Subject: Small six-axis arm for bench work

Hello,

We build industrial robots and sell them from a catalogue to small workshops and test labs. They ask for a small six-axis arm for light assembly, inspection and loading machines. It works behind a guard, indoors, in dust and a little oil mist. We expect to sell 500 a year. It's a middle-priced product: cost matters, but not at the expense of accuracy.

The arm must carry 3 kg, with the load's centre of mass within 50 mm of the centre of the tool face. Reach is 593 mm from the shoulder joint to the centre of the wrist. It should return to a point within 0.05 mm. Every axis should manage 250 degrees a second. The base must swing at least 150 degrees each way, and the wrist must bend at least 110 degrees each way.

Two people lift it onto the bench, so keep it under 30 kg. The foot must stand on a 260 x 200 mm plate that our customers already have. It takes four M10 bolts on 165 x 146 mm, and two 6 mm pins, 156 mm apart and 16 mm ahead of the rear bolts. Tools fit ISO 9409-1-31.5-4-M5.

Our separate control cabinet runs on single-phase 230 V and feeds up to 1200 W of rated motor power. No cable may hang outside the arm between its foot and the wrist, because customers snag them. Toolmakers need compressed air and 24 V at 2 A close to the tool. If the power fails, the arm must stay where it is, and still know its position when the power returns.

We have our own machine shop. We can harden steel, but we can't heat-treat aluminium. Two fitters assemble everything with hand tools and a small press, so please avoid anything that needs shims or matched parts.

Regards

---

## What 3 kg does at full stretch

I set the upper arm at 295 mm. The forearm runs 295.5 mm to the wrist centre, 37 mm above the elbow joint. Reach is 295 + √(295.5² + 37²) = 593 mm. The tool face lies 78.5 mm further on, and the load may sit 50 mm beyond that.

The worst steady load on axis 2 is the arm held out level. The payload gives 3 × 9.81 × 0.721 = 21.2 N m. With estimated link masses of 5.7, 2.7, 2.5 and 1.7 kg, the arm adds 9.81 × (5.7 × 0.19 + 2.7 × 0.31 + 2.5 × 0.475 + 1.7 × 0.60) = 40.5 N m. Axis 2 must therefore hold about 62 N m.

Accuracy is the other hard demand. At the tool face, 671 mm from axis 2, 3 arcminutes of gear play would already be 0.59 mm.

## Finding room for six drives and a hidden harness

| Choice | Alternative | Why it loses |
|---|---|---|
| Strain-wave reducers | Planetary gearheads with 3 arcminutes of play | 0.59 mm lost at the tool, against 0.05 mm allowed |
| Motors beside the joints, with toothed belts | Motor in line with its reducer | On axis 2, a 114 mm motor beyond the reducer's face at 58 mm reaches 172 mm from the middle; the belt drive fits under a cover at 103 mm |
| Forked joints on axes 2, 3 and 5 | One-sided joints | Drive and cables compete for the same side of the joint; a fork leaves the far cheek to the cables |
| Sand-cast links | Links milled from solid | The shoulder alone needs a block of about 171 × 241 × 144 mm, or 16 kg |

In each fork the near cheek carries the reducer. The far cheek carries a hollow steel stub, on which the hub's support bearing runs, and the harness passes through the stub. Axes 1 and 4 have hollow reducers instead. Axis 6 needs no harness through it, so its motor drives the reducer directly.

## Torque and speed, axis by axis

Motor torque is given before losses. Axes 4 to 6 count the payload alone. Axis 1 has no weight to lift, so its row gives peak values: 3.2 kg m² (estimated) brought to 250 degrees a second in 0.25 s.

| Axis | Needed, N m | Reducer bears | Motor × ratio | Rated speed / motor's limit, deg/s |
|---|---|---|---|---|
| 1 | 56 peak | 127 peak | 3.81 × 79.2 = 302 | 250 / 493 |
| 2 | 62 | 87 | 1.27 × 100 = 127 | 300 / 390 |
| 3 | 22 | 29 | 0.64 × 73.8 = 47 | 520 / 528 |
| 4 | 3.8 | 14 | 0.32 × 76.9 = 25 | 500 / 507 |
| 5 | 3.8 | 5.4 | 0.16 × 73.8 = 12 | 530 / 569 |
| 6 | 1.5 | 3.7 | 0.16 × 50 = 8 | 840 / 840 |

On every axis the motor could overload its reducer, so the controller limits the torque.

Axis 3 uses a size 17 reducer. Its 79 mm flange leaves about 9 mm of rim in a cheek 98 mm across. A size 20 flange of 93 mm would leave about 2 mm, too little for cover screws and a gasket.

## Forks that need no shims

The bores in the two cheeks of a fork can't be perfectly in line. I hold them within 0.05 mm and give each stub's pilot 0.2 mm of play. The fitter swings the joint, the stub settles on its bearing, and only then are its screws tightened.

One face of each narrow running gap is milled, so that casting scatter can't close it. The hub of axis 2 turns 3 mm from the bosses of its fork.

## Castings that stay as cast

The links are A356 without heat treatment. Under the M8 output screws of axis 2, tightened to about 15 kN each, a bare 13 mm head round a 9 mm hole would press with 15,000 / 69 = 217 MPa. A 3 mm steel ring shares the load of eight screws over 1,379 mm², or 172 mm² each. That gives 87 MPa, still above the 83 MPa or so at which sand-cast A356 yields as cast. The ring must grow or the tightening drop, and the joint's grip be worked out again, before release. Axis 3 has a 1.5 mm ring for its smaller screws.

## Cables that twist

The leads run inside from the rear panel to the wrist, tied to each link and free to twist between the ties. Axis 1 is the worst: 170 degrees over an estimated 0.44 m is 386 degrees a metre. I specify robot cable for 400, which an estimated length doesn't yet show to be enough.

Six leads pass axis 4, three of 4 mm and three of 3 mm. They fill (3 × 16 + 3 × 9) / 16² = 29 % of its 16 mm tube. One is an air tube and one a 24 V lead; both end at a socket on the forearm.

## When an axis overruns

A lug on the base meets a sprung steel slide under the shoulder at 171 degrees. At 400 degrees a second, which the motor could reach, the stretched arm would hold ½ × 3.2 × 6.98² = 78 J, before the motor's rotor is counted. I estimate that one urethane spring takes 80 J over 16 mm. The lug strikes 73 mm from the axis, so a drive that still pushes with 127 N m adds 127 × 16 / 73 = 28 J. Together that is 106 J, 26 J more than the spring takes. Axis 1 is therefore rated at 250 degrees a second, where the arm holds ½ × 3.2 × 4.36² = 30 J and both make 58 J. Axes 2 and 3 have urethane buffers one degree beyond their ranges. On axis 5 the steel ring at the wrist meets the fork at 135.5 degrees. Axes 4 and 6 are limited by the controller alone.

## Pieces for 500 arms a year

| Pieces | Material | Process and what it asks |
|---|---|---|
| Six links | A356 | Sand cast with cores, then milled; 1.1° draft, 2 mm stock on cut faces |
| Side covers, elbow cover, wrist cap | ABS | Injection moulded; all features along one pull |
| Gaskets of covers and plates | Foam | Cut flat from 1.5 mm sheet |
| Hatch, rear panel, bottom plate | Aluminium 5052-H32 | Laser cut |
| Motor plates | Aluminium 6061-T6 | Milled; slots tension the belts |
| Pulleys, input housings, roll tube | Aluminium 6061-T6 | Turned; grooves and holes milled |
| Shafts, stubs, spacers, flange ring, tool flange | Steel C45 | Turned; bearing seats of shafts and stubs ground |
| Stop block, slide, rod | Steel 42CrMo4 | Milled and hardened |
| Pressure rings | Steel S355 | Laser cut |
| Harness plate | Steel DC01 | Laser cut |
| Turntable tube, socket cap | Acetal | Turned |
| Battery board | FR4 | Etched and populated |

Motors, reducers, bearings, seals, belts, buffers and connectors are bought. The belts are stock lengths, which set the centre distances.

## From foot to wrist

The shoulder goes onto the base with the first reducer. The upper arm and elbow follow, each with reducer, stub, motor and belt. The wrist is built into the forearm on the bench, and the forearm is screwed to the elbow. The harness is threaded last, before the covers. The belts of axes 2 to 5 are reached by removing a cover. That of axis 1 is reached from below, with the arm off the bench. The belts of axes 1 and 4 surround the harness, which must be unplugged and drawn back before a new one goes on. The encoders' backup cell comes out through the base hatch.

## Check against the brief

| Target | Verdict |
|---|---|
| 3 kg, 50 mm from the tool face | Steady torque met, with estimated link masses; axis 3, at 22 of 29 N m, and axis 5, at 3.8 + 1.7 × 9.81 × 0.0785 = 5.1 of 5.4 N m even with the wrist's whole weight at the tool face, are the tightest. The tilting load on the reducers' bearings is to be worked out against their ratings, and tested |
| 593 mm reach | Met |
| 0.05 mm repeatability | To be tested |
| 250 deg/s on every axis | Met; the slowest, axis 1, is rated at 250 |
| Base ±150°, wrist ±110° | Met: ±170° and ±130°; once the socket sits on the wrist, its bend must be checked again |
| Under 30 kg | Met: 27 kg |
| Foot on 260 × 200 mm, bolts and pins | Met: about 228 × 172 mm, holes as given |
| ISO tool face | Met: four M5 on a 31.5 mm circle, 20 mm recess, 40 mm rim, 5 mm pin hole |
| 230 V cabinet, 1200 W | Met: 2 × 400 + 200 + 100 + 2 × 50 = 1200 W |
| No outside cables; air and 24 V near the tool | Met for the arm's own cables; missed for a tool's, as its lead and hose run outside from the forearm socket, 241 mm behind the tool face. The socket must move to the wrist, fed through axis 5's hollow stub; the room there, and any bend it costs, have to be worked out |
| Holds and knows its position | Met: every motor has a brake and a battery-backed encoder; axis 2's brake holds 1.27 × 100 = 127 N m against 62 |
| Dust and oil mist | To be tested; the side and elbow covers, the wrist cap and the base's three plates have gaskets, and the reducers have seals. Five 4 mm zeroing holes still open into the shoulder, upper arm and forearm; they need plugs, which aren't in the model yet. The plates' gaskets lie in steps milled 1 mm deep round the openings; on the flat face, a 1 mm gasket would push the bottom plate's screw heads 0.15 mm past the foot, onto the customer's plate |
| No shims or matched parts | Met; hand tools and a small press aren't shown to be enough, as the support bearings are pressed into hubs between the cheeks. A tool to draw them in must be designed |
| No heat-treated aluminium castings | Met, once the pressure under axis 2's screws is brought down; that under the reducer screws of axes 1 and 4, whose heads bear on the castings without a ring, must be worked out too |
| Middle price | Not costed; castings, reducers and motors must be priced first |

Some weak spots remain. The spring of axis 1 still needs a crash test, and is renewed after a crash. At 400 degrees a second it would be overloaded, and only the controller keeps the motor to the rated 250; the safety-rated limit below must cover axis 1 too, or its springs must grow. The buffers of axes 2 and 3 stop only drive torque and a slow overrun, so the controller and brakes must prevent a fast one. The cabinet still needs a safety-rated speed limit near the ends of both ranges, to be set from a braking test; whether one encoder per motor is enough for it must be checked. The brakes of axes 2 to 5 act through the belts, so a broken belt lets its joint drop. That hazard stays open: the belts' life must be worked out, and the manual, still to be written, must say when they are renewed and have the arm propped before anyone reaches under it. The harness on axis 1 works close to its twist limit: it needs 170 / 400 = 0.425 m free, so the real length must be measured, and the loop in the base lengthened if it falls short. Axis 6 reaches its rated speed only at the motor's top speed.

The model that follows still has the tool socket on the forearm, and must not be released before it has moved.

design.py (build123d, millimetres) builds the pieces and their assembly, and ends with product, the parts list, where each made piece names the folder of its shop programs. Its other words: bodies: what moves as one, the first standing still; joins: how the copies of a body hold; joints: a tree, each at 0 in the pose drawn; couples: gears, screws, belts and cables; cables: drawn only; order: each copy with the way it comes from, and how far; show: about six seconds of the product at work; stands: false if it is held, hung or bolted down; mounted: what a wall, door or bench holds; yearly: how many are made in a year; spec: the ratings, loads, sizes and flows of such a product; drives: what moves each axis; tools: tool points with their payload; tolerances: datums, sizes and fits that matter, by piece. Part 1 of 4:

FILE: design.py
import math
from functools import cache
from typing import NamedTuple

from build123d import *

# Links are drawn from the side: x forward, y up, z toward the drive side. The harness runs on the far side, -z.

# ---------------------------------------------------------------- axes
H2, L2, OFFSET, L4, L6 = 367, 295, 37, 295.5, 78.5
LEAN = 21.3
RANGES = {1: (-170, 170), 2: (-135, 85), 3: (-65, 185), 4: (-190, 190), 5: (-130, 130), 6: (-360, 360)}
NEAR, FAR, UP, DOWN, FORE, AFT = Rot(0, 0, 0), Rot(180, 0, 0), Rot(-90, 0, 0), Rot(90, 0, 0), Rot(0, 90, 0), Rot(0, -90, 0)
B = Rot(90, 0, 0)
S = B * Pos(0, H2)
U = S * Rot(0, 0, LEAN)
E = U * Pos(0, L2)
F = E * Pos(0, OFFSET)
W = F * Pos(L4, 0)

# ---------------------------------------------------------------- shop sizes
DRAFT = math.tan(math.radians(1.1))  # draft of castings and covers
STOCK, WALL, LEAD_IN, PLAY = 2, 5, 0.5, 0.02
EDGE_BREAK = 0.3  # the rims of the castings' cut faces are chamfered by this much; the chamfers are left undrawn
BORE_PRESS, LIGHT_PRESS, SLIDING, FLOAT = 0.02, 0.006, 0.01, 0.5
FORK_POSITION, STUB_PLAY = 0.05, 0.2  # a stub settles on its bearing's axis before it is screwed tight, and so takes up the offset of the bores in fork and hub
COVER_WALL, NOTCH_R, NOTCH_WALL, COLUMN_D, SLIM_COLUMN_D = 2.8, 3.4, 2.2, 12, 10
COLUMN_STEM, COLUMN_HEAD = 8, (1.5, 4.5)  # a long column is slim, so that it freezes with its wall, and flares between these depths to carry the gasket
RECESS_PLAY = 0.6  # a recess is only this much wider than the flange in it, so that the gasket beside it lies on metal
FOAM, GASKET = 1.5, 1  # a gasket's sheet, and the gap that it is squeezed to
STRIP, STEP = 2, 2.3  # widths of the foam under the base's plates, and of the milled step that it lies in
DEEP_GRIP, SHALLOW_GRIP, BOSS_CORE, ELBOW_COVER_DEPTH = 8.5, 3, (4.6, 4.7), 39
PITCH = {3: 0.5, 4: 0.7, 5: 0.8, 6: 1, 8: 1.25, 10: 1, 16: 1.5}
CLEAR = {3: 3.4, 4: 4.5, 5: 5.5, 6: 6.6, 8: 9}
HEAD = {3: 5.5, 4: 7, 5: 8.5, 6: 10, 8: 13}
KEY = {3: 2.5, 4: 3, 5: 4, 6: 5, 8: 6}

# ---------------------------------------------------------------- outlines: circles (x, y, r), anticlockwise; r < 0 is a hollow
SHOULDER = [(0, 0, 64.5), (-158.5, -22, -95), (-71.5, -110, 26), (-77.5, -163, 10), (65, -164, 9), (58, -137, 16), (97, -75, -56)]
SHOULDER_GAP = [(-150, -59, 20), (-20, -159, -80), (130, -137, 20), (130, 100, 20), (-150, 100, 20)]
CHEEK = [(0, L2, 50.5), (-60, 153, 39), (-35, 112, 46), (-8, 100, 32), (133, 172, -120)]
BEAM = [(0, 0, 62), (-24, 200, 26), (-62, 150, 27)]
CROTCH = [(0, L2, 116), (-150, 179, 20), (-52, 177, -12)]  # its rear lip is cut down for the corners of the forearm, folded back and rolled
ELBOW = [(0, 0, 50), (74, -31, -24), (130, 13, 20), (130, 61, 20), (-100, 61, 20), (-100, -30, 20)]
FOREARM = [(L4, 0, 38), (160, -452.5, 500), (40, 8, 32), (40, -8, 32), (160, 452.5, 500)]
FOREARM_RELIEF, RELIEF_DEPTH, RELIEF_SLOPE = [(252, -33, 6), (226, -48.5, 6), (289, -48, 6)], 2.5, 4
FOREARM_GAP = [(173, 0, -55), (190, -80, 14), (380, -80, 14), (380, 80, 14), (190, 80, 14)]

# ---------------------------------------------------------------- base
BASE_TOP, BASE_SIDE, BASE_REAR, BASE_BLOCK, BOX_SIDE = 180, 86, -158, -84, 60
BASE_FRONT = (-22, 90)
FOOT_X, FOOT_TOP, SOLE, PAD_IN, PAD_GAP, PAD_END = (-149, 68), 13, 4, 58, (-70, 31), -147
BOLT_X, BOLT_Z, BOLT_TOP, PIN_X, PIN_Z = (-111, 54), 73, 16, -95, 78
RING_D, RING_TOP, RING_FLARE, DECK, WELL_D = 129, 189, 3, (158, 166), 114
HATCH, HATCH_SIZE, HATCH_SCREWS, SHEET = (-41.5, 67), (75, 100), (30.5, 46), 2
PANEL_Y, PANEL_SIZE, PANEL_T = 84, (92, 130), 4
SOCKET_Y, SOCKET_SHELLS, SOCKET_HOLES = (-30, 22), (38, 28), (18, 13.5)  # power and signal; neither takes the other's plug
BOTTOM_X, BOTTOM_Z, BOTTOM_T = (-148, 58), 56.5, 1.5
BOARD, BOARD_SIZE, BOARD_HOLES, BOARD_T, STANDOFF = (-17, 8), (76, 60), (34, 26), 1.6, 8

# ---------------------------------------------------------------- shoulder, upper arm, elbow, forearm, wrist
SHOULDER_FORK, SHOULDER_SEAM, SHOULDER_TOP, SHOULDER_CROWN = 45, 72, 103, (74, 375)
SHOULDER_FLOOR, SHOULDER_BOSS, NECK_D, NECK_END = -167, 35, 134, -176.5
SHOULDER_FACETS = [((50, 35), (-50, 35), 0.72), ((-27, -91), (43, -32), 0.2), ((-90, -92), (-27, -92), 0.11)]
SHOULDER_SCREWS = [(0, 59.2, 90), (39.5, -52, -22), (60, -131, 10), (-16, -167, -90), (-88.5, -131, 191), (-58, -28, 178)]
HUB, UPPER_FORK, UPPER_SEAM, UPPER_TOP, UPPER_BOSS = 33, 60, 80, 100, 46.5
UPPER_FACETS = [((50, 294), (-50, 294), 0.14), ((-89, 157), (-24, 106), 0.24), ((-24, 106), (10, 156), 0.24)]
UPPER_SCREWS = [(13.2, 338.1, 73), (43.1, 281.8, -17), (9, 196, -11), (16, 110, 20), (-17, 73.5, -86), (-72, 98, 201), (-70, 224, 163), (-43.6, 306.5, 165)]
SCOOP_TIP, SCOOP_R, SCOOP_TILT = (30, 113), 26, 30
ELBOW_SIDE, ELBOW_EDGES, ELBOW_HUB, ELBOW_HUB_D, ELBOW_REAR, ELBOW_FRONT, ELBOW_WALL = 45, (16, 11), 58, 95, -52, 82.5, (48, 54.5)
ELBOW_FACETS = [((50, 20), (-50, 20), 0.5), ((-50, -29), (50, -29), 0.9)]
ELBOW_SCREWS = [(37, 73, 45), (-37, 73, 135), (-38, -42.5, 225), (38, -42.5, 315)]
FOREARM_ROOT, FOREARM_SEAM, FOREARM_RIM, FOREARM_TOP, FOREARM_FORK = 83.5, 45, 52, 62, 36.5
# One face of each narrow running gap is cut, so that the scatter of the castings can't close it
HUB_FACE, ELBOW_FACE, ELBOW_HUB_FACE, FAR_CHEEK = HUB - 1, ELBOW_SIDE - 1.5, ELBOW_HUB - STOCK, 37
FOREARM_BARREL = [(55.5, FOREARM_ROOT), (68, 135)]
FOREARM_SCREWS = [(90, 27, 90), (174, 40, 90), (271, 33, 85), (326.5, 0, 0), (271, -33, -85), (174, -40, -90), (90, -27, -90)]
BOSS_X, BOSS_D, BOSS_TOP, CAP_H = 133, 25, 52, 20
WRIST_R, NOSE_D, NOSE_END, WRIST_REAR, WRIST_SIDES, BULKHEAD = 36, 70, 56.5, -20, (-35.5, 22.5), (35, 44)
WRIST_ROOM, CAP_DEPTH, CAP_SCREWS = (-27, 20.5), 33, (-6, 26.3)
RING_T, RING_BOSS, RING_PCD, RING_ANGLES = 11, (56, 15), 62, (30, 60, 120, 150, 210, 240, 300, 330)
TOOL_D, TOOL_PCD, TOOL_RECESS = 40, 31.5, 20  # ISO 9409-1-31.5-4-M5
# Stops lie past the ranges: a sprung slide on axis 1 (171), buffers on axes 2 and 3, and the black ring against the fork on axis 5 (135.5).
# Axes 4 and 6 turn more than once, and end in the controller
OVERRUN, BACKSTOP = 1, 3.5  # degrees past a range at which the buffer is met, and then metal
BUFFER_D, PAD_D, BUFFER_H, BUFFER_BOSS = 25, 20, 10, 9
BUFFER_POST = 14  # the elbow's buffer stands on a post of its own width, which the forearm's root passes
LUG_TIP, LUG_WIDTH, LUG_BLEND, LUG_BOTTOM = 78, 10, 5, 177  # the lug on the base is the nose of a steel block
BLOCK_WIDTH, BLOCK_FOOT, BLOCK_BORE, BLOCK_PCD, BLOCK_PLAY = 44, (163, 170.5), 91, 103, 0.1  # which is let into ring and deck
RING_GAP_FLOOR = LUG_BOTTOM - 0.3  # only the block's foot bears
# The lug strikes the dog of a slide under the shoulder. Either urethane spring takes the stretched arm at full speed (80 J at 11 kN, 16 mm)
ROD_D, ROD_L, ROD_FLATS, ROD_SCREWS = 10, 118, 6, 53.5
ROD_PLAY = 1  # the rod's round length is this much shorter than its pocket
SLIDE_L, SLIDE_BACK, SLIDE_TOP, SLIDE_PLAY, DOG_WIDTH, DOG_REACH, DOG_DROP = 28, 12.8, 10.3, 0.2, 11, 17, 16
SPRING_D, SPRING_L, SPRING_PRELOAD, WASHER_T = 20, 32, 0.5, 2
J3_PIN, J3_PIN_OUT, CENTRE_PIN, FLANGE_PIN, PIN_OUT = (12, 20), 8.5, (10, 18), (4, 10), 6  # dowels ISO 2338
ZERO_D, ZERO_DEPTH = 4, 6  # a pin through a pair of these holes sets each axis to its zero


# ---------------------------------------------------------------- drives
class Motor(NamedTuple):
    side: float
    length: float
    pilot: float
    pcd: float
    screw: int
    flange: float
    shaft: float
    out: float
    plug: tuple
    plugs_at: tuple
    corner: float


class Cup(NamedTuple):
    """A cup-type strain-wave unit; z = 0 is the input side of its flange."""
    d: float
    flange: float
    body: float
    length: float
    pilot: float
    pcd: float
    count: int
    screw: int
    output: float
    out_pcd: float
    out_count: int
    out_screw: int
    wave: float


class Hollow(NamedTuple):
    """A hollow-shaft strain-wave unit; z = 0 is the face of its fixed ring."""
    d: float
    ring: float
    body: float
    neck: float
    pilot: float
    shaft: float
    bore: float
    out: float
    pcd: float
    count: int
    fixed_pcd: float
    fixed_angles: tuple
    screw: int


class Teeth(NamedTuple):
    pitch: float
    count: int
    bore: float

    @property
    def r(self):
        return self.pitch * self.count / math.tau - TOOTH[self.pitch].line


class Tooth(NamedTuple):
    line: float
    groove: float
    depth: float
    width: float
    flange: float
    boss: float
    belt: float
    back: float
    screw: int


M400 = Motor(60, 114, 50, 70, 4, 7, 14, 30, (14, 18, 10), (32, 12), 5.5)
M200 = M400._replace(length=97)
M100 = Motor(38, 98, 30, 45, 3, 4, 8, 20, (8, 12, 6), (32, 12), 3.5)
M50 = M100._replace(length=84, plugs_at=(12, 12))
CUP25 = Cup(107, 10, 86, 46, 67, 96, 10, 5, 58, 42, 8, 8, 61)
CUP17 = Cup(79, 8, 63, 37, 48, 71, 8, 4, 38, 27, 6, 5, 41)
HOLLOW25 = Hollow(110, 18, 90, 16, 60, 38, 29, 17, 102, 12, 77, tuple(range(15, 360, 30)), 4)
HOLLOW17 = Hollow(80, 18, 64, 14, 45, 25, 19, 23.5, 74, 8, 54, (30, 75, 105, 135, 165, 255, 285, 330), 3)
FLAT_D, FLAT_RING, FLAT_L, FLAT_PCD, FLAT_ANGLES, FLAT_OUT_PCD, FLAT_PILOTS = 70, 12, 17.5, 64, (60, 90, 120, 240, 270, 300), 43, (26, 36)
FLAT_OUT_ANGLES = range(0, 360, 60)  # the belt's runs pass between the heads
MINI_D, MINI_RING, MINI_L, MINI_PCD, MINI_OUT, MINI_OUT_PCD, WAVE14 = 55, 15, 20.5, 49, 30, 14, 35
TOOTH = {5: Tooth(0.57, 3, 2.2, 10.3, 1.2, 2.8, 9, 1.7, 4), 3: Tooth(0.38, 2, 1.3, 7.5, 1, 1.3, 6, 1.2, 3)}
FLARE = math.tan(math.radians(15))  # HTD grooves with a round root and straight flanks
T24, T26, T38, T24S, T26S, T40S = Teeth(5, 24, 14), Teeth(5, 26, 14), Teeth(5, 38, 28), Teeth(3, 24, 8), Teeth(3, 26, 8), Teeth(3, 40, HOLLOW17.shaft)
FLAT_DEPTH, J1_PULLEY_PCD = 0.5, 33.5
PLATE60_T, PLATE60_SLOTS, SLOT_TRAVEL = 6, (12, 37.5), 3  # the screws stand between the belt's runs
PLATE38, PLATE38_T, PLATE38_SLOTS = (44, 66), 4, (16.5, 25.5)  # the screws stand outside the belt's runs
PLATE_WASHERS = {4: (10, 2), 3: (8, 1.5)}  # thick and hardened, captive on the screws; they bridge the slots
J4_SLOTS = [(25, 17), (25, -18), (-14, -25.5)]
HOUSING_T, HOUSING_RECESS, HOUSING_END, BEARING_W = 6, 3, 20.3, 7
PILOT_AT, SEAL_AT, BEARING_AT, SHAFT_END = 2.5, 7.7, 11, 32.3  # along an input shaft: a 6802, the seal, and the 6902 that takes the belt's pull and the reducer's thrust
CIRCLIP_AT = BEARING_AT + BEARING_W
HARNESS_SCREWS, HARNESS_PLATE_T, GROMMET = (38, 37.5), 2, (22, 28, 34)
J2_FACE, J3_FACE, J2_WEB, J3_WEB, J2_STUB, J3_STUB = 58, 61, 6, 5, 43, 67
PRESSURE_RINGS = {2: (CUP25, 55.5, 26, 3), 3: (CUP17, 37, 16, 1.5)}  # under the output screws: unit, diameter, bore, thickness
STUB = dict(bore=36, journal=45, pilot=60, flange=78, pcd=69, reach=18, wall=8, t=5, screw=4)
SMALL_STUB = dict(bore=15, journal=20, pilot=33, flange=47, pcd=40, reach=16.5, wall=FOREARM_SEAM - FAR_CHEEK, t=3, screw=3)
J5_SEAT, J5_HOUSING_T = WRIST_SIDES[1] + FLAT_L, 2.3
J5_TAIL, J5_WAVE, J5_BEARING = (23, 27), (27.5, 35), (40.5, 46.5)  # along the wrist's input shaft: an MR126 in the reducer, the wave generator, and the 698 that takes the belt's pull
O_RING_DEPTH, O_RING_WIDTH = 0.8, 1.4  # the groove for a 1 mm cord
TIE_WIDTH, TIE_T, TIE_EYE, TIE_BITE, POST_D = 4.8, 1.3, 2, 0.15, 9


def toward(x, y, z):
    """A motor's place; its y points at the joint that it drives."""
    return Pos(x, y, z) * Rot(0, 0, math.degrees(math.atan2(x, -y)))


def polar(r, angle, z=0.0):
    return Vector(r * math.cos(math.radians(angle)), r * math.sin(math.radians(angle)), z)


def facing(angle, gap, lever, z=0.0):
    """The seat of a buffer that is struck squarely: its face lies `gap` from the axis toward that angle, and `lever` beside it."""
    return Rot(0, 0, angle) * Pos(gap + BUFFER_H, -lever, z) * AFT


# Centre distances are those of stock belts: 5M-350, 5M-380, 5M-440, 3M-186, 3M-315
CENTRES = {1: 96.9, 2: 130, 3: 157.5, 4: 43, 5: 120}
J1_MOTOR = UP * toward(-CENTRES[1], 0, 122)
J2_MOTOR = Pos(polar(CENTRES[2], 248.3, 63))
J3_MOTOR = Pos(0, L2) * toward(*polar(CENTRES[3], 255, 66))
J4_MOTOR = Pos(21, OFFSET) * FORE * Pos(polar(CENTRES[4], -80.5))
J5_MOTOR = Pos(L4, 0) * toward(-CENTRES[5], 0, 36)
J6_MOTOR = FORE * Pos(0, 0, BULKHEAD[0])
J1_UNIT, J4_UNIT = UP * Pos(0, 0, DECK[1]), Pos(ELBOW_WALL[1], OFFSET) * FORE
J2_UNIT, J3_UNIT = Pos(0, 0, J2_FACE), Pos(0, L2, J3_FACE)
J5_UNIT, J6_UNIT = Pos(0, 0, WRIST_SIDES[1]), FORE * Pos(0, 0, BULKHEAD[1])
J1_STOP = Pos(-85, -167)  # the rod of the slide runs along z
J2_REAR_BUFFER = facing(190 + RANGES[2][1] + OVERRUN, BEAM[0][2], 73)  # on the shoulder's floor, for the beam's rear flank
J2_FRONT_BUFFER = facing(OVERRUN - RANGES[2][0], SHOULDER[-1][0] + SHOULDER[-1][2], -SHOULDER[-1][1], -58)  # on the upper arm's lobe, for the waist of the far cheek
J2_LUG, J2_LUG_R, LUG_ARC = (88, 112), (48, 59), 18
J2_BACKSTOPS = [[face + q + math.copysign(BACKSTOP + arc, q) for arc in (0, LUG_ARC)] for face, q in zip(J2_LUG, RANGES[2])]
J3_BUFFER = Pos(0, L2) * facing(90 + RANGES[3][1] + OVERRUN, sum(ELBOW[3][1:]), 71)  # on the lobe's rear lip, for the top of the elbow
J3_PAD, J3_LUG_R = (62, -75), (44, 68)
J3_STOP = Pos(0, L2) * Pos(polar(*J3_PAD, -UPPER_FORK))
J3_LUGS = [[J3_PAD[1] - q - math.copysign(OVERRUN + math.degrees(math.asin(PAD_D / 2 / J3_PAD[0])) + arc, q) for arc in (0, LUG_ARC)] for q in RANGES[3]]
ZEROS = {1: Pos(polar(72, 120)), 2: Pos(polar(sum(J2_LUG_R) / 2, sum(J2_LUG) / 2)), 3: Pos(polar(43, 285)), 4: FORE * Pos(polar(46.5, 45)), 5: Pos(0, 27.5)}
# Seats of the cable ties: z is the screw's axis, x points at the harness, y runs along it
BASE_TIE = Pos(-27, 67, PLATE60_T - HARNESS_PLATE_T) * FAR * Rot(0, 0, 180)
SHOULDER_TIE = Rot(0, 0, 190) * Pos(-16, 70, -SHOULDER_SEAM) * FAR
UPPER_TIE = Pos(-40.5, 171, -UPPER_SEAM) * FAR * Rot(0, 0, 90)
ELBOW_TIE = Pos(11, OFFSET, -17.5) * AFT * Rot(0, 0, 170)
ROOT_TIE = Pos(127, -34.5, 7) * FAR * Rot(0, 0, -90)
CHEEK_TIE = Pos(159, -34, -FOREARM_SEAM) * FAR * Rot(0, 0, -90)


# ---------------------------------------------------------------- shapes that the pieces are built from
def tangents(circles, inset=0.0):
    """Start, middle and end of each arc of an outline."""
    discs = [(Vector(x, y), r - inset) for x, y, r in circles]
    normals = [math.atan2((b - a).Y, (b - a).X) - math.acos((ra - rb) / (b - a).length) for (a, ra), (b, rb) in zip(discs, discs[1:] + discs[:1])]
    arcs = []
    for k, (centre, r) in enumerate(discs):
        start, end = normals[k - 1], normals[k]
        sweep = (end - start) % math.tau if r > 0 else -((start - end) % math.tau)
        arcs.append([centre + Vector(math.cos(t), math.sin(t)) * r for t in (start, start + sweep / 2, end)])
    return arcs


def outline(circles, inset=0.0, z=0.0):
    arcs = [[p + Vector(0, 0, z) for p in arc] for arc in tangents(circles, inset)]
    pairs = zip(arcs, arcs[1:] + arcs[:1])
    return Wire([edge for arc, following in pairs for edge in (Edge.make_three_point_arc(*arc), Edge.make_line(arc[2], following[0]))])


def oblong(x0, x1, y0, y1, r):
    return [(x0 + r, y0 + r, r), (x1 - r, y0 + r, r), (x1 - r, y1 - r, r), (x0 + r, y1 - r, r)]


def centred(w, h, r):
    return oblong(-w / 2, w / 2, -h / 2, h / 2, r)


def segment(bore, d, width, corner):
    """A piece of a ring between two flats, on the x side."""
    y = width / 2 - corner
    inner, outer = (math.sqrt((r + 0.1) ** 2 - y ** 2) for r in (bore / 2 + corner, d / 2 - corner))
    return [(outer, y, corner), (inner, y, corner), (0, 0, -bore / 2), (inner, -y, corner), (outer, -y, corner), (0, 0, d / 2)]


def prism(circles, z0, z1, inset=0.0):
    return Solid.extrude(Face(outline(circles, inset, z0)), (0, 0, z1 - z0))


def drafted(circles, z0, z1, inset=0.0, draft=DRAFT):
    """An outline drawn out along z, with draft away from z = 0."""
    return Solid.make_loft([outline(circles, inset + abs(z) * draft, z) for z in ([z0, 0, z1] if z0 < 0 < z1 else [z0, z1])], ruled=True)


def eased(solid, r, *levels):
    """Rounds the edges of the flat faces at these heights."""
    return solid.fillet(r, [e for f in solid.faces().filter_by(Plane.XY) if any(abs(f.center().Z - z) < 0.01 for z in levels) for e in f.edges()])


def spun(profile):
    return Solid.revolve(Face(Wire.make_polygon([(r, 0, z) for r, z in profile])), 360, Axis.Z)


def rod(d, z0, z1, at=NEAR):
    return at * Solid.make_cylinder(d / 2, abs(z1 - z0), Plane((0, 0, min(z0, z1))))


def peg(d, z0, z1, at=NEAR):
    """A cast boss: d across at its tip z1, and wider toward its root."""
    return at * spun([(0, z0), (d / 2 + abs(z1 - z0) * 2 * DRAFT, z0), (d / 2, z1), (0, z1)])


def column(length, at):
    """A cast column under a cover screw; it runs on through the stock of the cover face."""
    head, stem = COLUMN_D / 2, COLUMN_STEM / 2
    return at * spun([(0, -length), (stem, -length), (stem, -COLUMN_HEAD[1]), (head, -COLUMN_HEAD[0]), (head, 30), (0, 30)])


def block(x0, x1, y0, y1, z0, z1):
    return Solid.make_box(abs(x1 - x0), abs(y1 - y0), abs(z1 - z0), Plane((min(x0, x1), min(y0, y1), min(z0, z1))))


def circle_of(pcd, angles, z=0.0, at=NEAR, way=NEAR):
    angles = [(k + 0.5) * 360 / angles for k in range(angles)] if isinstance(angles, int) else angles
    return [at * Pos(polar(pcd / 2, a, z)) * way for a in angles]


def corners(x, y, z=0.0, at=NEAR, way=NEAR):
    return [at * Pos(i * x, j * y, z) * way for i in (-1, 1) for j in (-1, 1)]


def raised(places, z):
    return [place * Pos(0, 0, z) for place in places]


def both_sides(points, z):
    return [Pos(x, y, side * z) * way for side, way in ((1, NEAR), (-1, FAR)) for x, y, _ in points]


class Holes(NamedTuple):
    """Holes whose mouths lie at the places and open toward their z. kind: tap, drill, ream, bore, or flat for a spot face above the place."""
    kind: str
    d: float
    depth: float
    places: list
    through: bool = True

    @property
    def drill(self):
        return self.d - PITCH[self.d] if self.kind == "tap" else self.d

    @property
    def drilled(self):
        return self.depth + (0 if self.through else 3 * PITCH[self.d] if self.kind == "tap" else 1)

    def tools(self):
        r, core, end = self.d / 2, self.drill / 2, -self.drilled
        if self.kind == "flat":
            tool = rod(self.d, 0, self.depth)
        elif self.through:
            tool = rod(self.d, -self.depth - 0.5, 0.5)
        else:
            step = [(r, -self.depth), (core, -self.depth)] if self.kind == "tap" else []
            tool = spun([(0, 0.5), (r, 0.5), *step, (core, end), (0, end - core * math.tan(math.radians(20)))])
        return [place * tool for place in self.places]


class Seat(NamedTuple):
    """A round cut from z0 up to z1 on the place's axis, round a cored hole. A fit ends at z1 in a lead-in."""
    d: float
    z0: float
    z1: float
    place: Location
    core: float = 0
    fit: bool = False

    def tools(self):
        r, lead = self.d / 2, LEAD_IN * self.fit
        mouth = [(r, self.z1 - lead), (r + 2 * lead, self.z1 + lead), (0, self.z1 + lead)] if self.fit else [(r, self.z1), (0, self.z1)]
        return [self.place * spun([(0, self.z0), (r, self.z0), *mouth])]


def tapped(d, depth, places):
    return Holes("tap", d, depth, places, False)


def zero_hole(place):
    return Holes("ream", ZERO_D, ZERO_DEPTH, [place], False)


def machine(features):
    for feature in features.values():
        add(feature.tools(), mode=Mode.SUBTRACT)


# ---------------------------------------------------------------- base
HATCH_AT = Pos(*HATCH, BASE_SIDE - SHEET)
PANEL_AT = Pos(BASE_REAR, PANEL_Y) * AFT
HATCH_RECESS = centred(HATCH_SIZE[0] + 1.4, HATCH_SIZE[1] + 1.4, 3.5)
HATCH_OPENING, PANEL_OPENING = centred(HATCH_SIZE[0] - 12, HATCH_SIZE[1] - 19, 5), centred(PANEL_SIZE[0] - 19, PANEL_SIZE[1] - 19, 8)
BOTTOM_OPENING = [(-135, -39, 8), (15, -12, 35), (15, 12, 35), (-135, 39, 8)]
BOLTS = [Pos(x, BOLT_TOP, side * BOLT_Z) * UP for x in BOLT_X for side in (-1, 1)]
PANEL_SCREWS = [Pos(side * (PANEL_SIZE[0] / 2 - 4.5), y) for side in (-1, 1) for y in (-58, 0, 58)]
BOTTOM_SCREWS = [Pos(x, side * (BOTTOM_Z - 4.5)) for side in (-1, 1) for x in (-132, -45, 42)]
BOTTOM_AT = Pos(0, SOLE) * DOWN
J1_PLATE_SCREWS = corners(*PLATE60_SLOTS, PLATE60_T, J1_MOTOR, FAR)
HARNESS_SEATS = [J1_MOTOR * Pos(side * HARNESS_SCREWS[0], HARNESS_SCREWS[1], PLATE60_T) * FAR for side in (-1, 1)]
BASE_EARTH = J1_MOTOR * Pos(HARNESS_SCREWS[0], -HARNESS_SCREWS[1], PLATE60_T) * FAR
BRIDGE_SCREWS = [*J1_PLATE_SCREWS, *HARNESS_SEATS, BASE_EARTH]
J1_FIXED = circle_of(HOLLOW25.fixed_pcd, HOLLOW25.fixed_angles, DECK[0] - DECK[1], J1_UNIT, FAR)
BLOCK_SCREWS, BLOCK_THREAD = circle_of(BLOCK_PCD, (-15, 15), BLOCK_FOOT[0]), 13
BLOCK_SOLE = segment(BLOCK_BORE, RING_D, BLOCK_WIDTH, 5.5)
BASE_ZERO = UP * Pos(0, 0, BASE_TOP - 1) * ZEROS[1]
BASE_CUTS = {
    "top of the ring": Seat(140, RING_TOP, RING_TOP + STOCK + 1, UP, 108),
    "well": Seat(WELL_D, DECK[1], RING_TOP + 1, UP, 56),
    "reducer pilot": Seat(HOLLOW25.pilot, DECK[0] - STOCK - 1, DECK[1], UP, 56, True),
    "bolt faces": Holes("flat", 22, STOCK + 2, BOLTS),
    "floor bolts": Holes("drill", 11, BOLT_TOP, [p * Pos(0, 0, -BOLT_TOP) * FAR for p in BOLTS]),
    "floor pins": Holes("ream", 6, FOOT_TOP, [Pos(PIN_X, 0, side * PIN_Z) * DOWN for side in (-1, 1)]),
    "reducer screw faces": Holes("flat", 12, STOCK + 1, J1_FIXED),
    "reducer screws": Holes("drill", CLEAR[4], DECK[1] - DECK[0], [p * Pos(0, 0, DECK[0] - DECK[1]) * FAR for p in J1_FIXED]),
    "pads of the bridge": Holes("flat", 14, STOCK + 1, BRIDGE_SCREWS),
    "screws in the bridge": Holes("tap", 4, 9, BRIDGE_SCREWS),
    "screws of the stop block": Holes("tap", 6, BLOCK_THREAD, [UP * p for p in BLOCK_SCREWS]),
    "face of the zero hole": Holes("flat", 8, STOCK, [BASE_ZERO]),
    "zero hole": zero_hole(BASE_ZERO),
    "hatch screws": Holes("tap", 3, 5, corners(*HATCH_SCREWS, 0, HATCH_AT)),
    "panel screws": Holes("tap", 3, 7, [PANEL_AT * p for p in PANEL_SCREWS]),
    "bottom screws": tapped(3, 5.5, [BOTTOM_AT * p for p in BOTTOM_SCREWS]),
}


@cache
def base_outside():
    nose = [polar(BASE_FRONT[1], a, -40) + Vector(BASE_FRONT[0], 0) for a in (-80, 0, 80)]
    with BuildPart() as base:
        add(drafted([(BASE_BLOCK + 19, BASE_TOP - 19, 20.5), (BASE_BLOCK + 5, -20, 6), (100, -20, 6), (100, BASE_TOP - 5, 6)], -BASE_SIDE, BASE_SIDE))  # column
        add(UP * Solid.extrude(Face(Wire([Edge.make_three_point_arc(*nose), *Wire.make_polygon([nose[2], (-120, 90, -40), (-120, -90, -40), nose[0]], close=False).edges()])), (0, 0, 250)), mode=Mode.INTERSECT)  # round front
        rims = [e for e in base.edges() if e.bounding_box().max.Y > 100 and abs(e.center().Z) > 20]
        fillet([e for e in rims if e.center().Y > BASE_TOP - 10 or e.center().X < BASE_BLOCK + 20], 2.5)
        foot = drafted(oblong(FOOT_X[0] - 1, FOOT_X[1] + 1.5, -10, FOOT_TOP + 1.5, 2), -BASE_SIDE - 5, BASE_SIDE + 5)
        add(foot & (UP * prism(oblong(FOOT_X[0] - 1.5, FOOT_X[1] + 2, -BASE_SIDE, BASE_SIDE, 14), -30, 30)))  # foot
        add(eased(drafted(oblong(BASE_REAR - STOCK - 1, BASE_BLOCK + 30, -20, BASE_TOP + 0.5, 12), -BOX_SIDE, BOX_SIDE), 10, -BOX_SIDE, BOX_SIDE))  # rear box
        for x in BOLT_X:
            pad = [(x, -BOLT_Z, 10.5), (x, BOLT_Z, 10.5)]
            add(UP * Solid.make_loft([outline(pad, -2.5, FOOT_TOP - 2), outline(pad, 0.5, BOLT_TOP + 0.6)], ruled=True))  # bolt pads
        add(UP * spun([(0, BASE_TOP - RING_FLARE), (67, BASE_TOP - RING_FLARE), (RING_D / 2, BASE_TOP + RING_FLARE), (RING_D / 2, RING_TOP + STOCK), (0, RING_TOP + STOCK)]))  # ring
        for side in (1, -1):
            add(eased(drafted([(-57.5, 162, 9.5), (-17.5, 162, 9.5)], *sorted((side * 82, side * 88))), 1.5, side * 88))  # name pads
        split(bisect_by=Plane(origin=(0, -STOCK, 0), z_dir=(0, 1, 0)))
    return base.part


@cache
def base_inside():
    # Walls, deck and motor bridge
    wall, roof = WALL + 2, BASE_TOP - WALL - 1
    with BuildPart() as room:
        add([rod(2 * (BASE_FRONT[1] - WALL - 1), FOOT_TOP, roof, UP * Pos(BASE_FRONT[0], 0)), block(-100, BASE_FRONT[0], FOOT_TOP, roof, -BASE_SIDE, BASE_SIDE)])
        add(prism([(BASE_BLOCK + 19, roof - 13.5, 13.5), (BASE_BLOCK + 7.5, 5, 2), (100, 5, 2), (100, roof - 2, 2)], wall - BASE_SIDE, BASE_SIDE - wall), mode=Mode.INTERSECT)
        add(eased(prism(oblong(BASE_REAR + wall, BASE_BLOCK + 30, FOOT_TOP, roof, 6), WALL + 1 - BOX_SIDE, BOX_SIDE - WALL - 1), 5, WALL + 1 - BOX_SIDE, BOX_SIDE - WALL - 1))
        add(rod(WELL_D + 14, DECK[0] - STOCK, 200, UP), mode=Mode.SUBTRACT)  # deck
        add([rod(18, -BLOCK_THREAD, 0, UP * p * Pos(3, 0)) for p in BLOCK_SCREWS] + [rod(18, -ZERO_DEPTH - WALL, 0, BASE_ZERO)], mode=Mode.SUBTRACT)  # bosses of the stop block and the zero hole
        for y0, y1 in ((-60, -31), (31, 44)):
            add(J1_MOTOR * block(-90, 90, y0, y1, PLATE60_T + 1, PLATE60_T + 9), mode=Mode.SUBTRACT)  # motor bridge
        add([rod(11, -2, 1, p) for p in BRIDGE_SCREWS], mode=Mode.SUBTRACT)
        add(UP * prism(BOTTOM_OPENING, -25, FOOT_TOP + 3))  # bottom opening
        add(PANEL_AT * prism(PANEL_OPENING, -wall - 3, 25) - J1_MOTOR * block(-90, 90, -54, -31, PLATE60_T + 1, 40))  # rear opening
        add(HATCH_AT * prism(HATCH_OPENING, -12, 22))  # hatch opening
        add([rod(56, DECK[0] - 5, DECK[1] + 5, UP), rod(WELL_D - 2 * STOCK, DECK[1] + STOCK, RING_TOP + 25, UP)])
    return room.part


def make_base():
    with BuildPart() as base:
        add(base_outside())
        add(base_inside(), mode=Mode.SUBTRACT)
        split(bisect_by=Plane(origin=(0, 0, 0), z_dir=(0, 1, 0)))
        split(bisect_by=Plane.YZ.offset(BASE_REAR))
        add([block(-200, 100, -5, SOLE, -PAD_IN, PAD_IN), block(*PAD_GAP, -5, SOLE, -100, 100), block(-200, PAD_END, -5, SOLE, -100, 100)], mode=Mode.SUBTRACT)  # reliefs round the four pads
        add(HATCH_AT * prism(HATCH_RECESS, 0, 5), mode=Mode.SUBTRACT)
        add([at * prism(opening, -GASKET, 1, -STEP) for at, opening in ((HATCH_AT, HATCH_OPENING), (PANEL_AT, PANEL_OPENING), (BOTTOM_AT, BOTTOM_OPENING))], mode=Mode.SUBTRACT)  # steps for the plates' gaskets
        half = BLOCK_WIDTH / 2 + BLOCK_PLAY
        add([UP * prism(BLOCK_SOLE, BLOCK_FOOT[0], RING_TOP + 5, -BLOCK_PLAY), block(BLOCK_BORE / 2, LUG_TIP, RING_GAP_FLOOR, RING_TOP + 5, -half, half)], mode=Mode.SUBTRACT)  # seat of the stop block
        machine(BASE_CUTS)
    return base.part


# ---------------------------------------------------------------- shoulder
def lug(radii, angles, z0, z1):
    """A cast lug of a stop, with radial faces at those angles and draft toward its tip z1."""
    (r0, r1), (a0, a1), edge = radii, sorted(angles), 2
    points = [polar(r, a) + polar(edge, a + turn) for r, a, turn in ((r0 + edge, a0, 90), (r1 - edge, a0, 90), (r1 - edge, a1, -90), (r0 + edge, a1, -90))]
    return Solid.make_loft([outline([(p.X, p.Y, edge) for p in points], -abs(z - z1) * 2 * DRAFT, z) for z in (z0, z1)], ruled=True)


def crown(inset=0.0):
    front, r = SHOULDER_CROWN
    return rod(2 * (r - inset), -300, 300, Pos(front - 0.3 - r, -135) * Rot(0, 0, -3) * Pos(0, 135) * UP * Rot(0, 0, 180))


J2_SEAT, J3_SEAT = J2_FACE - CUP25.flange, J3_FACE - CUP17.flange
J2_PLATE_SCREWS, J3_PLATE_SCREWS = (corners(*PLATE60_SLOTS, 0, m) for m in (J2_MOTOR, J3_MOTOR))
STOP_SEAT, STOP_SPAN = J1_STOP * DOWN, SLIDE_L + 2 * (SPRING_L - SPRING_PRELOAD + WASHER_T)
STOP_POCKETS = {  # outline and floor, seen from below
    "pocket of the stop": (oblong(-SPRING_D / 2 - 4, SLIDE_BACK + SLIDE_PLAY, -STOP_SPAN / 2, STOP_SPAN / 2, 3), -SLIDE_TOP - SLIDE_PLAY),
    "slot of its rod": (centred(ROD_D + BLOCK_PLAY, ROD_L + 6, 3), -ROD_FLATS / 2),
}
STOP_SCREWS = [STOP_SEAT * Pos(0, side * ROD_SCREWS, -ROD_FLATS / 2) for side in (-1, 1)]
SHOULDER_ZERO, SHOULDER_ZERO_L = UP * Pos(0, 0, NECK_END + 3) * ZEROS[1] * FAR, 14
SHOULDER_CUTS = {
    "reducer recess": Seat(CUP25.d + RECESS_PLAY, J2_SEAT, SHOULDER_SEAM + 1, NEAR, CUP25.body - 2 * STOCK),
    "reducer bore": Seat(CUP25.body, SHOULDER_BOSS - 1, J2_SEAT, NEAR, CUP25.body - 2 * STOCK, True),
    "stub recess": Seat(STUB["flange"] + 2, J2_STUB, SHOULDER_FORK + WALL + 2, FAR, STUB["pilot"] - 2 * STOCK),
    "stub bore": Seat(STUB["pilot"], SHOULDER_BOSS - 1, J2_STUB, FAR, STUB["pilot"] - 2 * STOCK, True),
    "neck": Seat(NECK_D + 4, -NECK_END, STOCK + 1 - NECK_END, DOWN, HOLLOW25.d - 2 * STOCK),
    "turntable seat": Seat(HOLLOW25.d, -SHOULDER_FLOOR, -NECK_END, DOWN, 22, True),
    "tube recess": Seat(36, -SHOULDER_FLOOR - 2, 1 - SHOULDER_FLOOR, DOWN, 22),
    "cable way": Seat(26, -SHOULDER_FLOOR - 10, -SHOULDER_FLOOR, DOWN, 22),
    "motor pads": Holes("flat", 14, STOCK + 1, J2_PLATE_SCREWS),
    "cover screws": tapped(3, 9, both_sides(SHOULDER_SCREWS, SHOULDER_SEAM)),
    "tie screw": tapped(3, 8, [SHOULDER_TIE]),
    "reducer screws": Holes("tap", 5, J2_SEAT - SHOULDER_BOSS, circle_of(CUP25.pcd, CUP25.count, J2_SEAT)),
    "stub screws": Holes("tap", 4, STUB["wall"], circle_of(STUB["pcd"], 4, J2_STUB, FAR)),
    "motor plate screws": tapped(4, 11, J2_PLATE_SCREWS),
    "turntable screws": tapped(4, 8, circle_of(HOLLOW25.pcd, HOLLOW25.count, -SHOULDER_FLOOR, DOWN)),
    "screws of the stop rod": tapped(5, 11, STOP_SCREWS),
    "zero hole of axis 1": Holes("ream", ZERO_D, SHOULDER_ZERO_L, [SHOULDER_ZERO]),
    "zero hole of axis 2": Holes("ream", ZERO_D, WALL + 1, [ZEROS[2] * FAR * Pos(0, 0, SHOULDER_FORK + WALL + 1)]),
    "buffer stud": Holes("tap", 6, BUFFER_BOSS, [J2_REAR_BUFFER]),
}


@cache
def shoulder_outside():
    fork, end = SHOULDER_FORK, SHOULDER_SEAM + STOCK
    with BuildPart() as shoulder:
        add(drafted(SHOULDER, -fork - 4, fork + 4))
        add(eased(prism(SHOULDER_GAP, -fork - 5, fork + 5), 14, -fork - 5, fork + 5), mode=Mode.SUBTRACT)  # fork
        add([eased(drafted(SHOULDER, fork, end), 3.5, fork), eased(drafted(SHOULDER, -end, -fork), 3.5, -fork)])  # cheeks
        add(crown(), mode=Mode.INTERSECT)  # crowned front
        add([peg(111, fork + 1, SHOULDER_BOSS), peg(88, -fork - 1, -SHOULDER_BOSS)])  # bosses of reducer and stub
        add(rod(NECK_D, 169, STOCK - NECK_END, DOWN))  # neck
        add(J1_STOP * drafted([(0, 0, SPRING_D / 2 + 1), (8, 5, 9), (2, 21, 7)], -ROD_L / 2 - 1, ROD_L / 2 + 1))  # housing of the stop of axis 1
        add([lug((42, J2_LUG_R[1]), angles, -fork - 1, -SHOULDER_BOSS - 1) for angles in J2_BACKSTOPS])  # backstops of axis 2
        add(rod(BUFFER_D + 3, -4, 0, J2_REAR_BUFFER))  # seat of the buffer
        add(rod(BUFFER_D + 2, 0, 4, J2_REAR_BUFFER), mode=Mode.SUBTRACT)
        add(drafted(oblong(64, 74, -173.5, -165, 2), -7, 7))  # zero mark
    return shoulder.part


@cache
def shoulder_inside():
    # Walls, floor and bosses
    side, end = SHOULDER_FORK + WALL + 1, SHOULDER_SEAM + 25
    with BuildPart() as room:
        add(prism(SHOULDER, -end, end, WALL + 1.4))
        add(crown(WALL), mode=Mode.INTERSECT)
        add(eased(prism(SHOULDER_GAP, -side, side, -WALL - 1), 12, -side, side), mode=Mode.SUBTRACT)
        add(block(-120, 90, -200, 0, SHOULDER_FORK, side) - J2_MOTOR * prism(oblong(-32, 43, -32.5, 32.5, 6), -30, 0), mode=Mode.SUBTRACT)  # motor deck
        add([rod(122, 154, 190, DOWN) - rod(86, 150, 159, DOWN), rod(10, -SHOULDER_ZERO_L, 0, SHOULDER_ZERO)], mode=Mode.SUBTRACT)  # screw ring in the floor, and boss of the zero hole
        wall = WALL - 0.5
        hood = oblong(-20, SLIDE_BACK + SLIDE_PLAY + wall, -20, SLIDE_TOP + SLIDE_PLAY + wall, wall)
        add([J1_STOP * prism(hood, -STOP_SPAN / 2 - WALL, STOP_SPAN / 2 + WALL), rod(ROD_D + 2 * WALL + 2, -ROD_L / 2 - 7, ROD_L / 2 + 7, J1_STOP)], mode=Mode.SUBTRACT)  # walls over the stop
        add([rod(11, -17.5, 0, p) for p in STOP_SCREWS], mode=Mode.SUBTRACT)
        rim, floor = STOP_POCKETS["pocket of the stop"]
        add(STOP_SEAT * prism(rim, floor + STOCK, SPRING_D, STOCK))
        add([column(26, p) for p in both_sides(SHOULDER_SCREWS, SHOULDER_SEAM)], mode=Mode.SUBTRACT)  # columns of the cover screws
        add([rod(9.5, -18, STOCK, p) for p in J2_PLATE_SCREWS], mode=Mode.SUBTRACT)
        add([rod(POST_D, -24, STOCK, SHOULDER_TIE), rod(BUFFER_D + 6, -BUFFER_BOSS, 0, J2_REAR_BUFFER)], mode=Mode.SUBTRACT)
        add([rod(CUP25.body - 2 * STOCK, SHOULDER_BOSS - 5, side + 5), rod(STUB["pilot"] - 2 * STOCK, SHOULDER_BOSS - 5, side + 5, FAR)])
        add(rod(STUB["flange"] - 2, J2_STUB + STOCK, side + 5, FAR))
        add([rod(22, 155, 175, DOWN), rod(HOLLOW25.d - 2 * STOCK, STOCK - SHOULDER_FLOOR, 200, DOWN)])
    return room.part


def make_shoulder():
    with BuildPart() as shoulder:
        add(shoulder_outside())
        add(shoulder_inside(), mode=Mode.SUBTRACT)
        add(block(-200, 200, -200, 200, -SHOULDER_SEAM, SHOULDER_SEAM), mode=Mode.INTERSECT)
        add([STOP_SEAT * prism(rim, floor, SPRING_D) for rim, floor in STOP_POCKETS.values()], mode=Mode.SUBTRACT)
        machine(SHOULDER_CUTS)
    return shoulder.part


# ---------------------------------------------------------------- upper arm
J2_OUT, J3_OUT, J3_NEAR, J3_FAR = J2_FACE - CUP25.length, J3_FACE - CUP17.length, Pos(0, L2), Pos(0, L2) * FAR
J2_LUG_TOP = HUB + 9
UPPER_CUTS = {
    "near face of the hub": Seat(115, HUB_FACE, HUB + 1, NEAR, 100),
    "far face of the hub": Seat(94, HUB_FACE, HUB_FACE + STOCK + 0.5, FAR, 52),
    "hub floor": Seat(CUP25.body + 4, J2_OUT + 2, J2_OUT + 5, NEAR),
    "output face": Seat(CUP25.output + 1, J2_OUT, J2_OUT + 2, NEAR),
    "bearing bore": Seat(58 - BORE_PRESS, HUB_FACE - BEARING_W, HUB_FACE, FAR, 52, True),
    "back of the web": Seat(56, J2_WEB - J2_OUT, HUB_FACE - BEARING_W, FAR),
    "centre pin": Holes("bore", CENTRE_PIN[0], J2_WEB + STOCK + 2, [FAR * Pos(0, 0, J2_WEB - J2_OUT)]),  # in line with the bearing bore, and from its side
    "reducer recess": Seat(CUP17.d + RECESS_PLAY, J3_SEAT, UPPER_SEAM + 1, J3_NEAR, CUP17.body - 2 * STOCK),
    "reducer bore": Seat(CUP17.body, UPPER_BOSS - 1, J3_SEAT, J3_NEAR, CUP17.body - 2 * STOCK, True),
    "stub recess": Seat(STUB["flange"] + RECESS_PLAY, J3_STUB, UPPER_SEAM + 1, J3_FAR, STUB["pilot"] - 2 * STOCK),
    "stub bore": Seat(STUB["pilot"], J3_STUB - STUB["wall"] - 1, J3_STUB, J3_FAR, STUB["pilot"] - 2 * STOCK, True),
    "motor pads": Holes("flat", 14, STOCK + 1, J3_PLATE_SCREWS),
    "output screws": Holes("drill", CLEAR[8], J2_WEB + 1, circle_of(CUP25.out_pcd, CUP25.out_count, J2_OUT)),
    "cover screws": tapped(3, 9, both_sides(UPPER_SCREWS, UPPER_SEAM)),
    "tie screw": tapped(3, 8, [UPPER_TIE]),
    "reducer screws": Holes("tap", 4, J3_SEAT - UPPER_BOSS, circle_of(CUP17.pcd, CUP17.count, J3_SEAT, J3_NEAR)),
    "stub screws": Holes("tap", 4, STUB["wall"], circle_of(STUB["pcd"], 4, J3_STUB, J3_FAR)),
    "motor plate screws": tapped(4, 11, J3_PLATE_SCREWS),
    "stop pin": Holes("ream", J3_PIN[0] - BORE_PRESS, J3_PIN[1] - J3_PIN_OUT, [J3_STOP * FAR * Pos(0, 0, J3_PIN[1] - J3_PIN_OUT)]),  # under size, since this fit alone holds the pin
    "zero hole of axis 2": zero_hole(ZEROS[2] * FAR * Pos(0, 0, J2_LUG_TOP)),
    "zero hole of axis 3": Holes("ream", ZERO_D, STUB["wall"] + STOCK, [J3_NEAR * ZEROS[3] * FAR * Pos(0, 0, J3_STUB + STOCK)]),
    "buffer seat": Holes("flat", BUFFER_D + 3, 9, [J2_FRONT_BUFFER]),
    "buffer stud": Holes("tap", 6, BUFFER_BOSS, [J2_FRONT_BUFFER]),
    "stud of the elbow's buffer": Holes("tap", 6, BUFFER_POST + 2, [J3_BUFFER]),
}


def crotch(side, edge, wall=0.0):
    return eased(prism(CROTCH, -side, side, -wall), edge, -side, side)


def scoop(wall=0.0):
    """A round groove in the front of the beam."""
    return rod(2 * (SCOOP_R + wall), -20, 110, Pos(*SCOOP_TIP) * Rot(0, 0, SCOOP_TILT) * Pos(SCOOP_R, 0) * UP)

@cache
def upper_arm_outside():
    fork, end = UPPER_FORK, UPPER_SEAM + STOCK
    with BuildPart() as arm:
        add(drafted(CHEEK, -fork - 4, fork + 4))  # lobe
        add(eased(drafted(BEAM, -HUB, HUB), 5, -HUB, HUB))  # beam
        fillet(arm.edges(Select.NEW), 10)
        add([crotch(fork + 5, 14), scoop()], mode=Mode.SUBTRACT)
        fillet([e for e in arm.edges(Select.NEW) if abs(e.center().Z) < fork + 3], 3.4)
        add([eased(drafted(CHEEK, fork, end), 3.5, fork), eased(drafted(CHEEK, -end, -fork), 3.5, -fork)])  # cheeks
        add([peg(90, fork + 1, UPPER_BOSS, J3_NEAR), peg(94, -fork - 1, STUB["wall"] - J3_STUB, J3_NEAR)])  # bosses of reducer and stub
        add(lug(J2_LUG_R, J2_LUG, 2 - HUB, -J2_LUG_TOP))  # stop lug of axis 2
        add(peg(92, 2 - HUB, -HUB_FACE - STOCK))  # stock on the hub's far face
        add(peg(PAD_D, -BUFFER_POST, 0, J3_BUFFER))  # post of the elbow's buffer
    return arm.part


@cache
def upper_arm_inside():
    # Walls, hub web and bosses
    side, end, web = UPPER_FORK + WALL, UPPER_SEAM + 25, J2_OUT - J2_WEB - STOCK
    with BuildPart() as room:
        add([prism(CHEEK, -end, end, WALL + 1.5), eased(prism(BEAM, WALL - HUB, HUB - WALL, WALL + 0.5), 4, WALL - HUB, HUB - WALL)])
        add(crotch(side, 12, WALL), mode=Mode.SUBTRACT)
        add(scoop(WALL) & block(-100, 100, 0, 300, -HUB, HUB), mode=Mode.SUBTRACT)
        add(block(-120, 60, 50, 200, side - WALL - 1, side) - J3_MOTOR * prism(oblong(-43, 32, -32, 32, 6), -30, 10), mode=Mode.SUBTRACT)  # motor deck
        add([rod(120, web + 3, HUB + 5), rod(64, web, HUB), rod(72, HUB - 11, HUB, FAR)], mode=Mode.SUBTRACT)  # hub web and bearing boss
        add([column(18, p) for p in both_sides(UPPER_SCREWS, UPPER_SEAM)], mode=Mode.SUBTRACT)  # columns of the cover screws
        add([rod(10, -17, STOCK, p) for p in J3_PLATE_SCREWS], mode=Mode.SUBTRACT)
        add([UPPER_TIE * prism([(x, 0, POST_D / 2) for x in (0, -12)], -20, STOCK), rod(2 * J3_PIN[0], J3_PIN_OUT - J3_PIN[1], 0, J3_STOP)], mode=Mode.SUBTRACT)
        add([rod(BUFFER_D + 11, -4, 12, J2_FRONT_BUFFER), rod(14, -BUFFER_BOSS, 0, J2_FRONT_BUFFER)], mode=Mode.SUBTRACT)  # boss of the front buffer
        add(rod(92, side - 2, J3_STUB + STOCK, J3_FAR), mode=Mode.SUBTRACT)
        add([eased(rod(108, J2_OUT + 2 + STOCK, HUB + 20), 4, J2_OUT + 2 + STOCK), rod(52, HUB - 15, HUB + 20, FAR)])
        add([rod(CUP17.body - 2 * STOCK, UPPER_BOSS - 5, side + 5, J3_NEAR), rod(CUP17.d - 2, J3_SEAT + STOCK, side + 5, J3_NEAR)])
        add(rod(STUB["pilot"] - 2 * STOCK, UPPER_FORK - 6, side + 10, J3_FAR))
    return room.part


def make_upper_arm():
    with BuildPart() as arm:
        add(upper_arm_outside())
        add(upper_arm_inside(), mode=Mode.SUBTRACT)
        add(block(-200, 200, -100, 400, -UPPER_SEAM, UPPER_SEAM), mode=Mode.INTERSECT)
        machine(UPPER_CUTS)
    return arm.part


# ---------------------------------------------------------------- elbow
ELBOW_COVER_AT = Pos(ELBOW_REAR, 0) * AFT
J4_AXIS = Pos(0, OFFSET) * FORE
J4_FIXED = circle_of(HOLLOW17.fixed_pcd, HOLLOW17.fixed_angles, ELBOW_WALL[0] - ELBOW_WALL[1], J4_UNIT, FAR)
J4_PLATE_SCREWS = [J4_MOTOR * Pos(x, y, PLATE38_T) * FAR for x, y in J4_SLOTS]
ELBOW_CUTS = {
    "near running face": Seat(96, ELBOW_FACE, ELBOW_SIDE + 1, NEAR, CUP17.body),
    "far running face": Seat(99, ELBOW_HUB_FACE, ELBOW_HUB + 0.5, FAR, 54),
    "reducer recess": Seat(CUP17.body + 4, J3_OUT + 2, ELBOW_FACE + 1, NEAR),
    "output face": Seat(CUP17.output + 1, J3_OUT, J3_OUT + 2, NEAR),
    "bearing bore": Seat(58 - BORE_PRESS, ELBOW_HUB_FACE - BEARING_W, ELBOW_HUB_FACE, FAR, 54, True),
    "back of the web": Seat(38, J3_WEB - J3_OUT, J3_WEB - J3_OUT + 3, FAR),
    "centre pin": Holes("bore", CENTRE_PIN[0], J3_WEB, [FAR * Pos(0, 0, J3_WEB - J3_OUT)]),  # in line with the bearing bore, and from its side
    "well": Seat(HOLLOW17.d + 2, ELBOW_WALL[1], ELBOW_FRONT + 1, J4_AXIS, HOLLOW17.pilot - 2 * STOCK),
    "reducer pilot": Seat(HOLLOW17.pilot, ELBOW_WALL[0] - STOCK - 1, ELBOW_WALL[1], J4_AXIS, HOLLOW17.pilot - 2 * STOCK, True),
    "reducer screw faces": Holes("flat", 8, STOCK + 1, J4_FIXED),
    "motor pads": Holes("flat", 11, STOCK + 1, J4_PLATE_SCREWS),
    "output screws": Holes("drill", CLEAR[5], J3_WEB + 1, circle_of(CUP17.out_pcd, CUP17.out_count, J3_OUT)),
    "reducer screws": Holes("drill", CLEAR[3], ELBOW_WALL[1] - ELBOW_WALL[0], circle_of(HOLLOW17.fixed_pcd, HOLLOW17.fixed_angles, 0, J4_UNIT)),
    "cover screws": tapped(3, 9, [ELBOW_COVER_AT * Pos(x, y) for x, y, _ in ELBOW_SCREWS]),
    "motor plate screws": tapped(3, 8, J4_PLATE_SCREWS),
    "tie screw": Holes("tap", 3, POST_D, [ELBOW_TIE]),
    "zero hole of axis 3": zero_hole(ZEROS[3] * FAR * Pos(0, 0, ELBOW_HUB_FACE)),
    "zero hole of axis 4": zero_hole(Pos(ELBOW_FRONT, OFFSET) * ZEROS[4]),
}


def elbow_body(slab, x0, x1, wall=0.0):
    """The length of the slab from x0 to x1, rounded along its top and its bottom."""
    body = (slab & block(x0, x1, -100, 100, -100, 100)).solid()
    for r, top in zip(ELBOW_EDGES, (True, False)):
        rims = [e for f in body.faces().filter_by(Plane.XY) for e in f.edges() if e.bounding_box().size.X > 0.01]
        body = body.fillet(r - wall, [e for e in rims if (e.center().Y > OFFSET) == top])
    return body


@cache
def elbow_outside():
    with BuildPart() as elbow:
        add(elbow_body(drafted(ELBOW, -ELBOW_SIDE, ELBOW_SIDE), ELBOW_REAR - STOCK, ELBOW_FRONT + STOCK))
        add(eased(peg(ELBOW_HUB_D, -36, -ELBOW_HUB), 3, -ELBOW_HUB))  # bearing hub
        add([lug(J3_LUG_R, angles, -36, -ELBOW_HUB_FACE - 0.5) for angles in J3_LUGS])  # stop lugs of axis 3
    return elbow.part


@cache
def elbow_inside():
    # Walls, web and motor posts
    side = ELBOW_SIDE - WALL
    with BuildPart() as room:
        add(elbow_body(prism(ELBOW, -side, side, WALL), ELBOW_REAR - 25, ELBOW_WALL[0] - STOCK, WALL))
        add(eased(rod(82, 25, ELBOW_HUB_FACE - 11), 4, ELBOW_HUB_FACE - 11).moved(FAR))
        add([rod(102, ELBOW_FACE - WALL, 50), rod(CUP17.body + 13, J3_OUT - 3, 50), rod(42, J3_OUT - J3_WEB - STOCK, 50)], mode=Mode.SUBTRACT)  # reducer cup and web
        add([rod(COLUMN_D, -16, 30, ELBOW_COVER_AT * Pos(x, y)) for x, y, _ in ELBOW_SCREWS], mode=Mode.SUBTRACT)
        for (x, y), (u, v) in zip(J4_SLOTS, ((14, 0), (14, 0), (0, -14))):
            add(J4_MOTOR * prism([(x, y, 4.5), (x + u, y + v, 4.5)], PLATE38_T + 1, 30), mode=Mode.SUBTRACT)  # motor posts
        add([rod(8.6, -2, 1, p) for p in J4_PLATE_SCREWS], mode=Mode.SUBTRACT)
        add(ELBOW_TIE * prism([(x, 0, POST_D / 2) for x in (0, 30)], -POST_D, 0), mode=Mode.SUBTRACT)  # rib of the cable tie
        add([rod(CUP17.body, J3_OUT + 2 + STOCK, ELBOW_SIDE + 20), rod(54, 40, ELBOW_HUB + 20, FAR)])
        add([rod(HOLLOW17.pilot - 2 * STOCK, ELBOW_WALL[0] - 5, ELBOW_FRONT, J4_AXIS), rod(HOLLOW17.d - 1, ELBOW_WALL[1] + STOCK, ELBOW_FRONT + 25, J4_AXIS)])
    return room.part


def make_elbow():
    with BuildPart() as elbow:
        add(elbow_outside())
        add(elbow_inside(), mode=Mode.SUBTRACT)
        add(block(ELBOW_REAR, ELBOW_FRONT, -100, 100, -100, 100), mode=Mode.INTERSECT)
        machine(ELBOW_CUTS)
    return elbow.part


# ---------------------------------------------------------------- forearm
J4_OUT = ELBOW_WALL[1] + HOLLOW17.neck + HOLLOW17.ring
J5_NEAR, J5_FAR, BOSS_AT = Pos(L4, 0), Pos(L4, 0) * FAR, Pos(BOSS_X, BOSS_TOP) * UP
J5_PLATE_SCREWS = corners(*PLATE38_SLOTS, 0, J5_MOTOR)
CHEEK_FACE_X, FAR_FACE_X, ROOT_WALL, ROOT_HOLE, ROLL_BORE = L4 - 42, L4 - 54, J4_OUT + 12, 18, 16
TUBE_SEAT_D, TUBE_SEAT_DEPTH, TUBE_PRESS, TUBE_ROOM = 24, 6, 0.04, 0.3  # the roll tube's collar is pressed to the floor of this bore, and stays clear of the reducer
